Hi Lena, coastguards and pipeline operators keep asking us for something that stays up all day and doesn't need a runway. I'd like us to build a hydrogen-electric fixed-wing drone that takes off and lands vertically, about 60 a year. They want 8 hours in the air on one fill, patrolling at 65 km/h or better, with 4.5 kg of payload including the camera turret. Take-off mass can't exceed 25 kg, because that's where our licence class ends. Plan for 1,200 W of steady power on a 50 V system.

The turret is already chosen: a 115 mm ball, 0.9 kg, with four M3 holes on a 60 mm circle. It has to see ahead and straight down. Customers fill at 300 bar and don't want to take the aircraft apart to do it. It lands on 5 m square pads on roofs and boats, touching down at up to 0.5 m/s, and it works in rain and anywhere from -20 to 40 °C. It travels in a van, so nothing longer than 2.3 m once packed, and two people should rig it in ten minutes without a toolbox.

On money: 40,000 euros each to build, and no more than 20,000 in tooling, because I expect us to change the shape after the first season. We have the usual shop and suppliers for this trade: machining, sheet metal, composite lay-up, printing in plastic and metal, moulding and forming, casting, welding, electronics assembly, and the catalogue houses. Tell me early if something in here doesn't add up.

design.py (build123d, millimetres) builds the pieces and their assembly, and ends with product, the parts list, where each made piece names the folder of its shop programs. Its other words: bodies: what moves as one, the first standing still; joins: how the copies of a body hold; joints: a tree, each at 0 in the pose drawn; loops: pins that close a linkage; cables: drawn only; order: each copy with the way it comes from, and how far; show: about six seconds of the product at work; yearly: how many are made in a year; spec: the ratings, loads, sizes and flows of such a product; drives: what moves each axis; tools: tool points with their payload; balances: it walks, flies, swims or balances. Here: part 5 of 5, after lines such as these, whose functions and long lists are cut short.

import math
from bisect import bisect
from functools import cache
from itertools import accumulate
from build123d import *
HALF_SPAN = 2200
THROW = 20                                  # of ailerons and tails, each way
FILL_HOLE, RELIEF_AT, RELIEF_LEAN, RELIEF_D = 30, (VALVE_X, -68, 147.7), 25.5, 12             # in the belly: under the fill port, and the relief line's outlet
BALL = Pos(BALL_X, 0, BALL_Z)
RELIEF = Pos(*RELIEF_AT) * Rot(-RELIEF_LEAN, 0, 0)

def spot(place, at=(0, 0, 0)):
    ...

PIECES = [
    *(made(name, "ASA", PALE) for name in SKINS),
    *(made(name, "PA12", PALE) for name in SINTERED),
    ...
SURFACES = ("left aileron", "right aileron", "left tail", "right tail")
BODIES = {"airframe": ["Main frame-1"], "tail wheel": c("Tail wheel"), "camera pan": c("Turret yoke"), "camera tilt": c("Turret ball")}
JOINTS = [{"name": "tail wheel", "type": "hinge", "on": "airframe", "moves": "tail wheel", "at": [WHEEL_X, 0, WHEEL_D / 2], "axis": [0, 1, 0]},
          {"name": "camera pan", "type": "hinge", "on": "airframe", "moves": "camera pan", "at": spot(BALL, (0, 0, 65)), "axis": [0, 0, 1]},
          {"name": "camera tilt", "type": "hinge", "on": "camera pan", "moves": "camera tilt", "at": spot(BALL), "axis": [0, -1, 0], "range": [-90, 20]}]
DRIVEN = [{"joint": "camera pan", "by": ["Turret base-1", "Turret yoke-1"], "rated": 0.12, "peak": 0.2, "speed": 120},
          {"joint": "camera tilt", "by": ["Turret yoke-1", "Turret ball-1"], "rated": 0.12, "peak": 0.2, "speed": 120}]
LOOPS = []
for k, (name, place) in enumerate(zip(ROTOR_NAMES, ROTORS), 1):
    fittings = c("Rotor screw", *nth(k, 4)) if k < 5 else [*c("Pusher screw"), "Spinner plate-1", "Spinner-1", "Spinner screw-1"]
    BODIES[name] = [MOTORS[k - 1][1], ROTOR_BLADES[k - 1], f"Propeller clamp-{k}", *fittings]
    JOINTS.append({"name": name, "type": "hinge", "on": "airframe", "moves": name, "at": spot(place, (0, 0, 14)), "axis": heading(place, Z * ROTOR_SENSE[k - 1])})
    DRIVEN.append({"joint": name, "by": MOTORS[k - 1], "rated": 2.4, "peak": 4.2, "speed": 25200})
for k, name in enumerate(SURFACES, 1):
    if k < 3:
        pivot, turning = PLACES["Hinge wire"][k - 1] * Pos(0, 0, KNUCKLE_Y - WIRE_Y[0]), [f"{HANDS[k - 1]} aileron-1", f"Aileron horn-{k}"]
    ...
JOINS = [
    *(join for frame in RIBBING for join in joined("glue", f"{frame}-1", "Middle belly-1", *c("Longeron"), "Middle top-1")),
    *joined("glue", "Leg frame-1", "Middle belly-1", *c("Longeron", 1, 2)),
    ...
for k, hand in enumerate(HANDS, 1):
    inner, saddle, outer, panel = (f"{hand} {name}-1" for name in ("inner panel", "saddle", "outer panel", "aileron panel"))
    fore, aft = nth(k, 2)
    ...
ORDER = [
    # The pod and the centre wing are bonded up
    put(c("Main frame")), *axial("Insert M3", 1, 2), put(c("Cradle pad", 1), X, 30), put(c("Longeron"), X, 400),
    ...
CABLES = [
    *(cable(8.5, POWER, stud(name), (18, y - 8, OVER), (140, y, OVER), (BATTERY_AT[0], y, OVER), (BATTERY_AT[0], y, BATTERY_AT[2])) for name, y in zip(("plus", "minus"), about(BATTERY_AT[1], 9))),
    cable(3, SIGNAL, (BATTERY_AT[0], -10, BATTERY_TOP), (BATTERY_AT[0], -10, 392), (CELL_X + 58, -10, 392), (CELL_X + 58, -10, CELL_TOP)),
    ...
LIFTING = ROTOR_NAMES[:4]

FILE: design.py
product = {
    "name": "Hydrogen fixed-wing VTOL drone",
    "yearly": 60,
    "pieces": {name: piece for entry in PIECES for name, piece in entry.items()},
    "bodies": BODIES,
    "joins": JOINS,
    "joints": JOINTS,
    "loops": LOOPS,
    "drives": DRIVEN,
    "tools": [{"on": "Payload plate-1", "at": spot(BALL), "payload_kg": 4.5}],
    "balances": True,
    "cables": CABLES,
    "order": ORDER,
    "show": [{"move": {"left aileron": THROW, "right aileron": THROW, "left tail": THROW, "right tail": -THROW}, "seconds": 0.6},
             {"move": {**{name: 0 for name in SURFACES}, **{name: 360 for name in LIFTING}}, "seconds": 0.6},
             {"move": {**{name: 2160 for name in LIFTING}, "camera tilt": -80}, "seconds": 1.5, "steady": True},
             {"move": {**{name: 3240 for name in LIFTING}, "pusher": 1080, "camera tilt": -35}, "seconds": 1.2, "steady": True},
             {"move": {"pusher": 2520, "camera pan": 150, "left aileron": -THROW, "right aileron": THROW, "left tail": -THROW, "right tail": -THROW}, "seconds": 1.3, "steady": True},
             {"move": {"pusher": 3960, "camera pan": 0, "camera tilt": 0, **{name: 0 for name in SURFACES}}, "seconds": 1.3, "steady": True}],
    # 25 kg at take-off less 4.5 kg of payload, plus the turret, which is 0.9 kg of that payload
    # The eight hours are flown at 20 m/s, on 480 W. The flow is the relief line's, where it passes the belly; the other gas ways are hoses and bought units
    "spec": {"grams": 21400, "size": [None, 2 * HALF_SPAN, None], "volts": 50, "watts": 1200, "run_hours": 8,
             "flows": [{"of": "hydrogen", "bar": 1, "in": spot(RELIEF, (0, 0, RELIEF_D - 1)), "out": spot(RELIEF, (0, 0, -0.5)), "bore": 5}]},
}
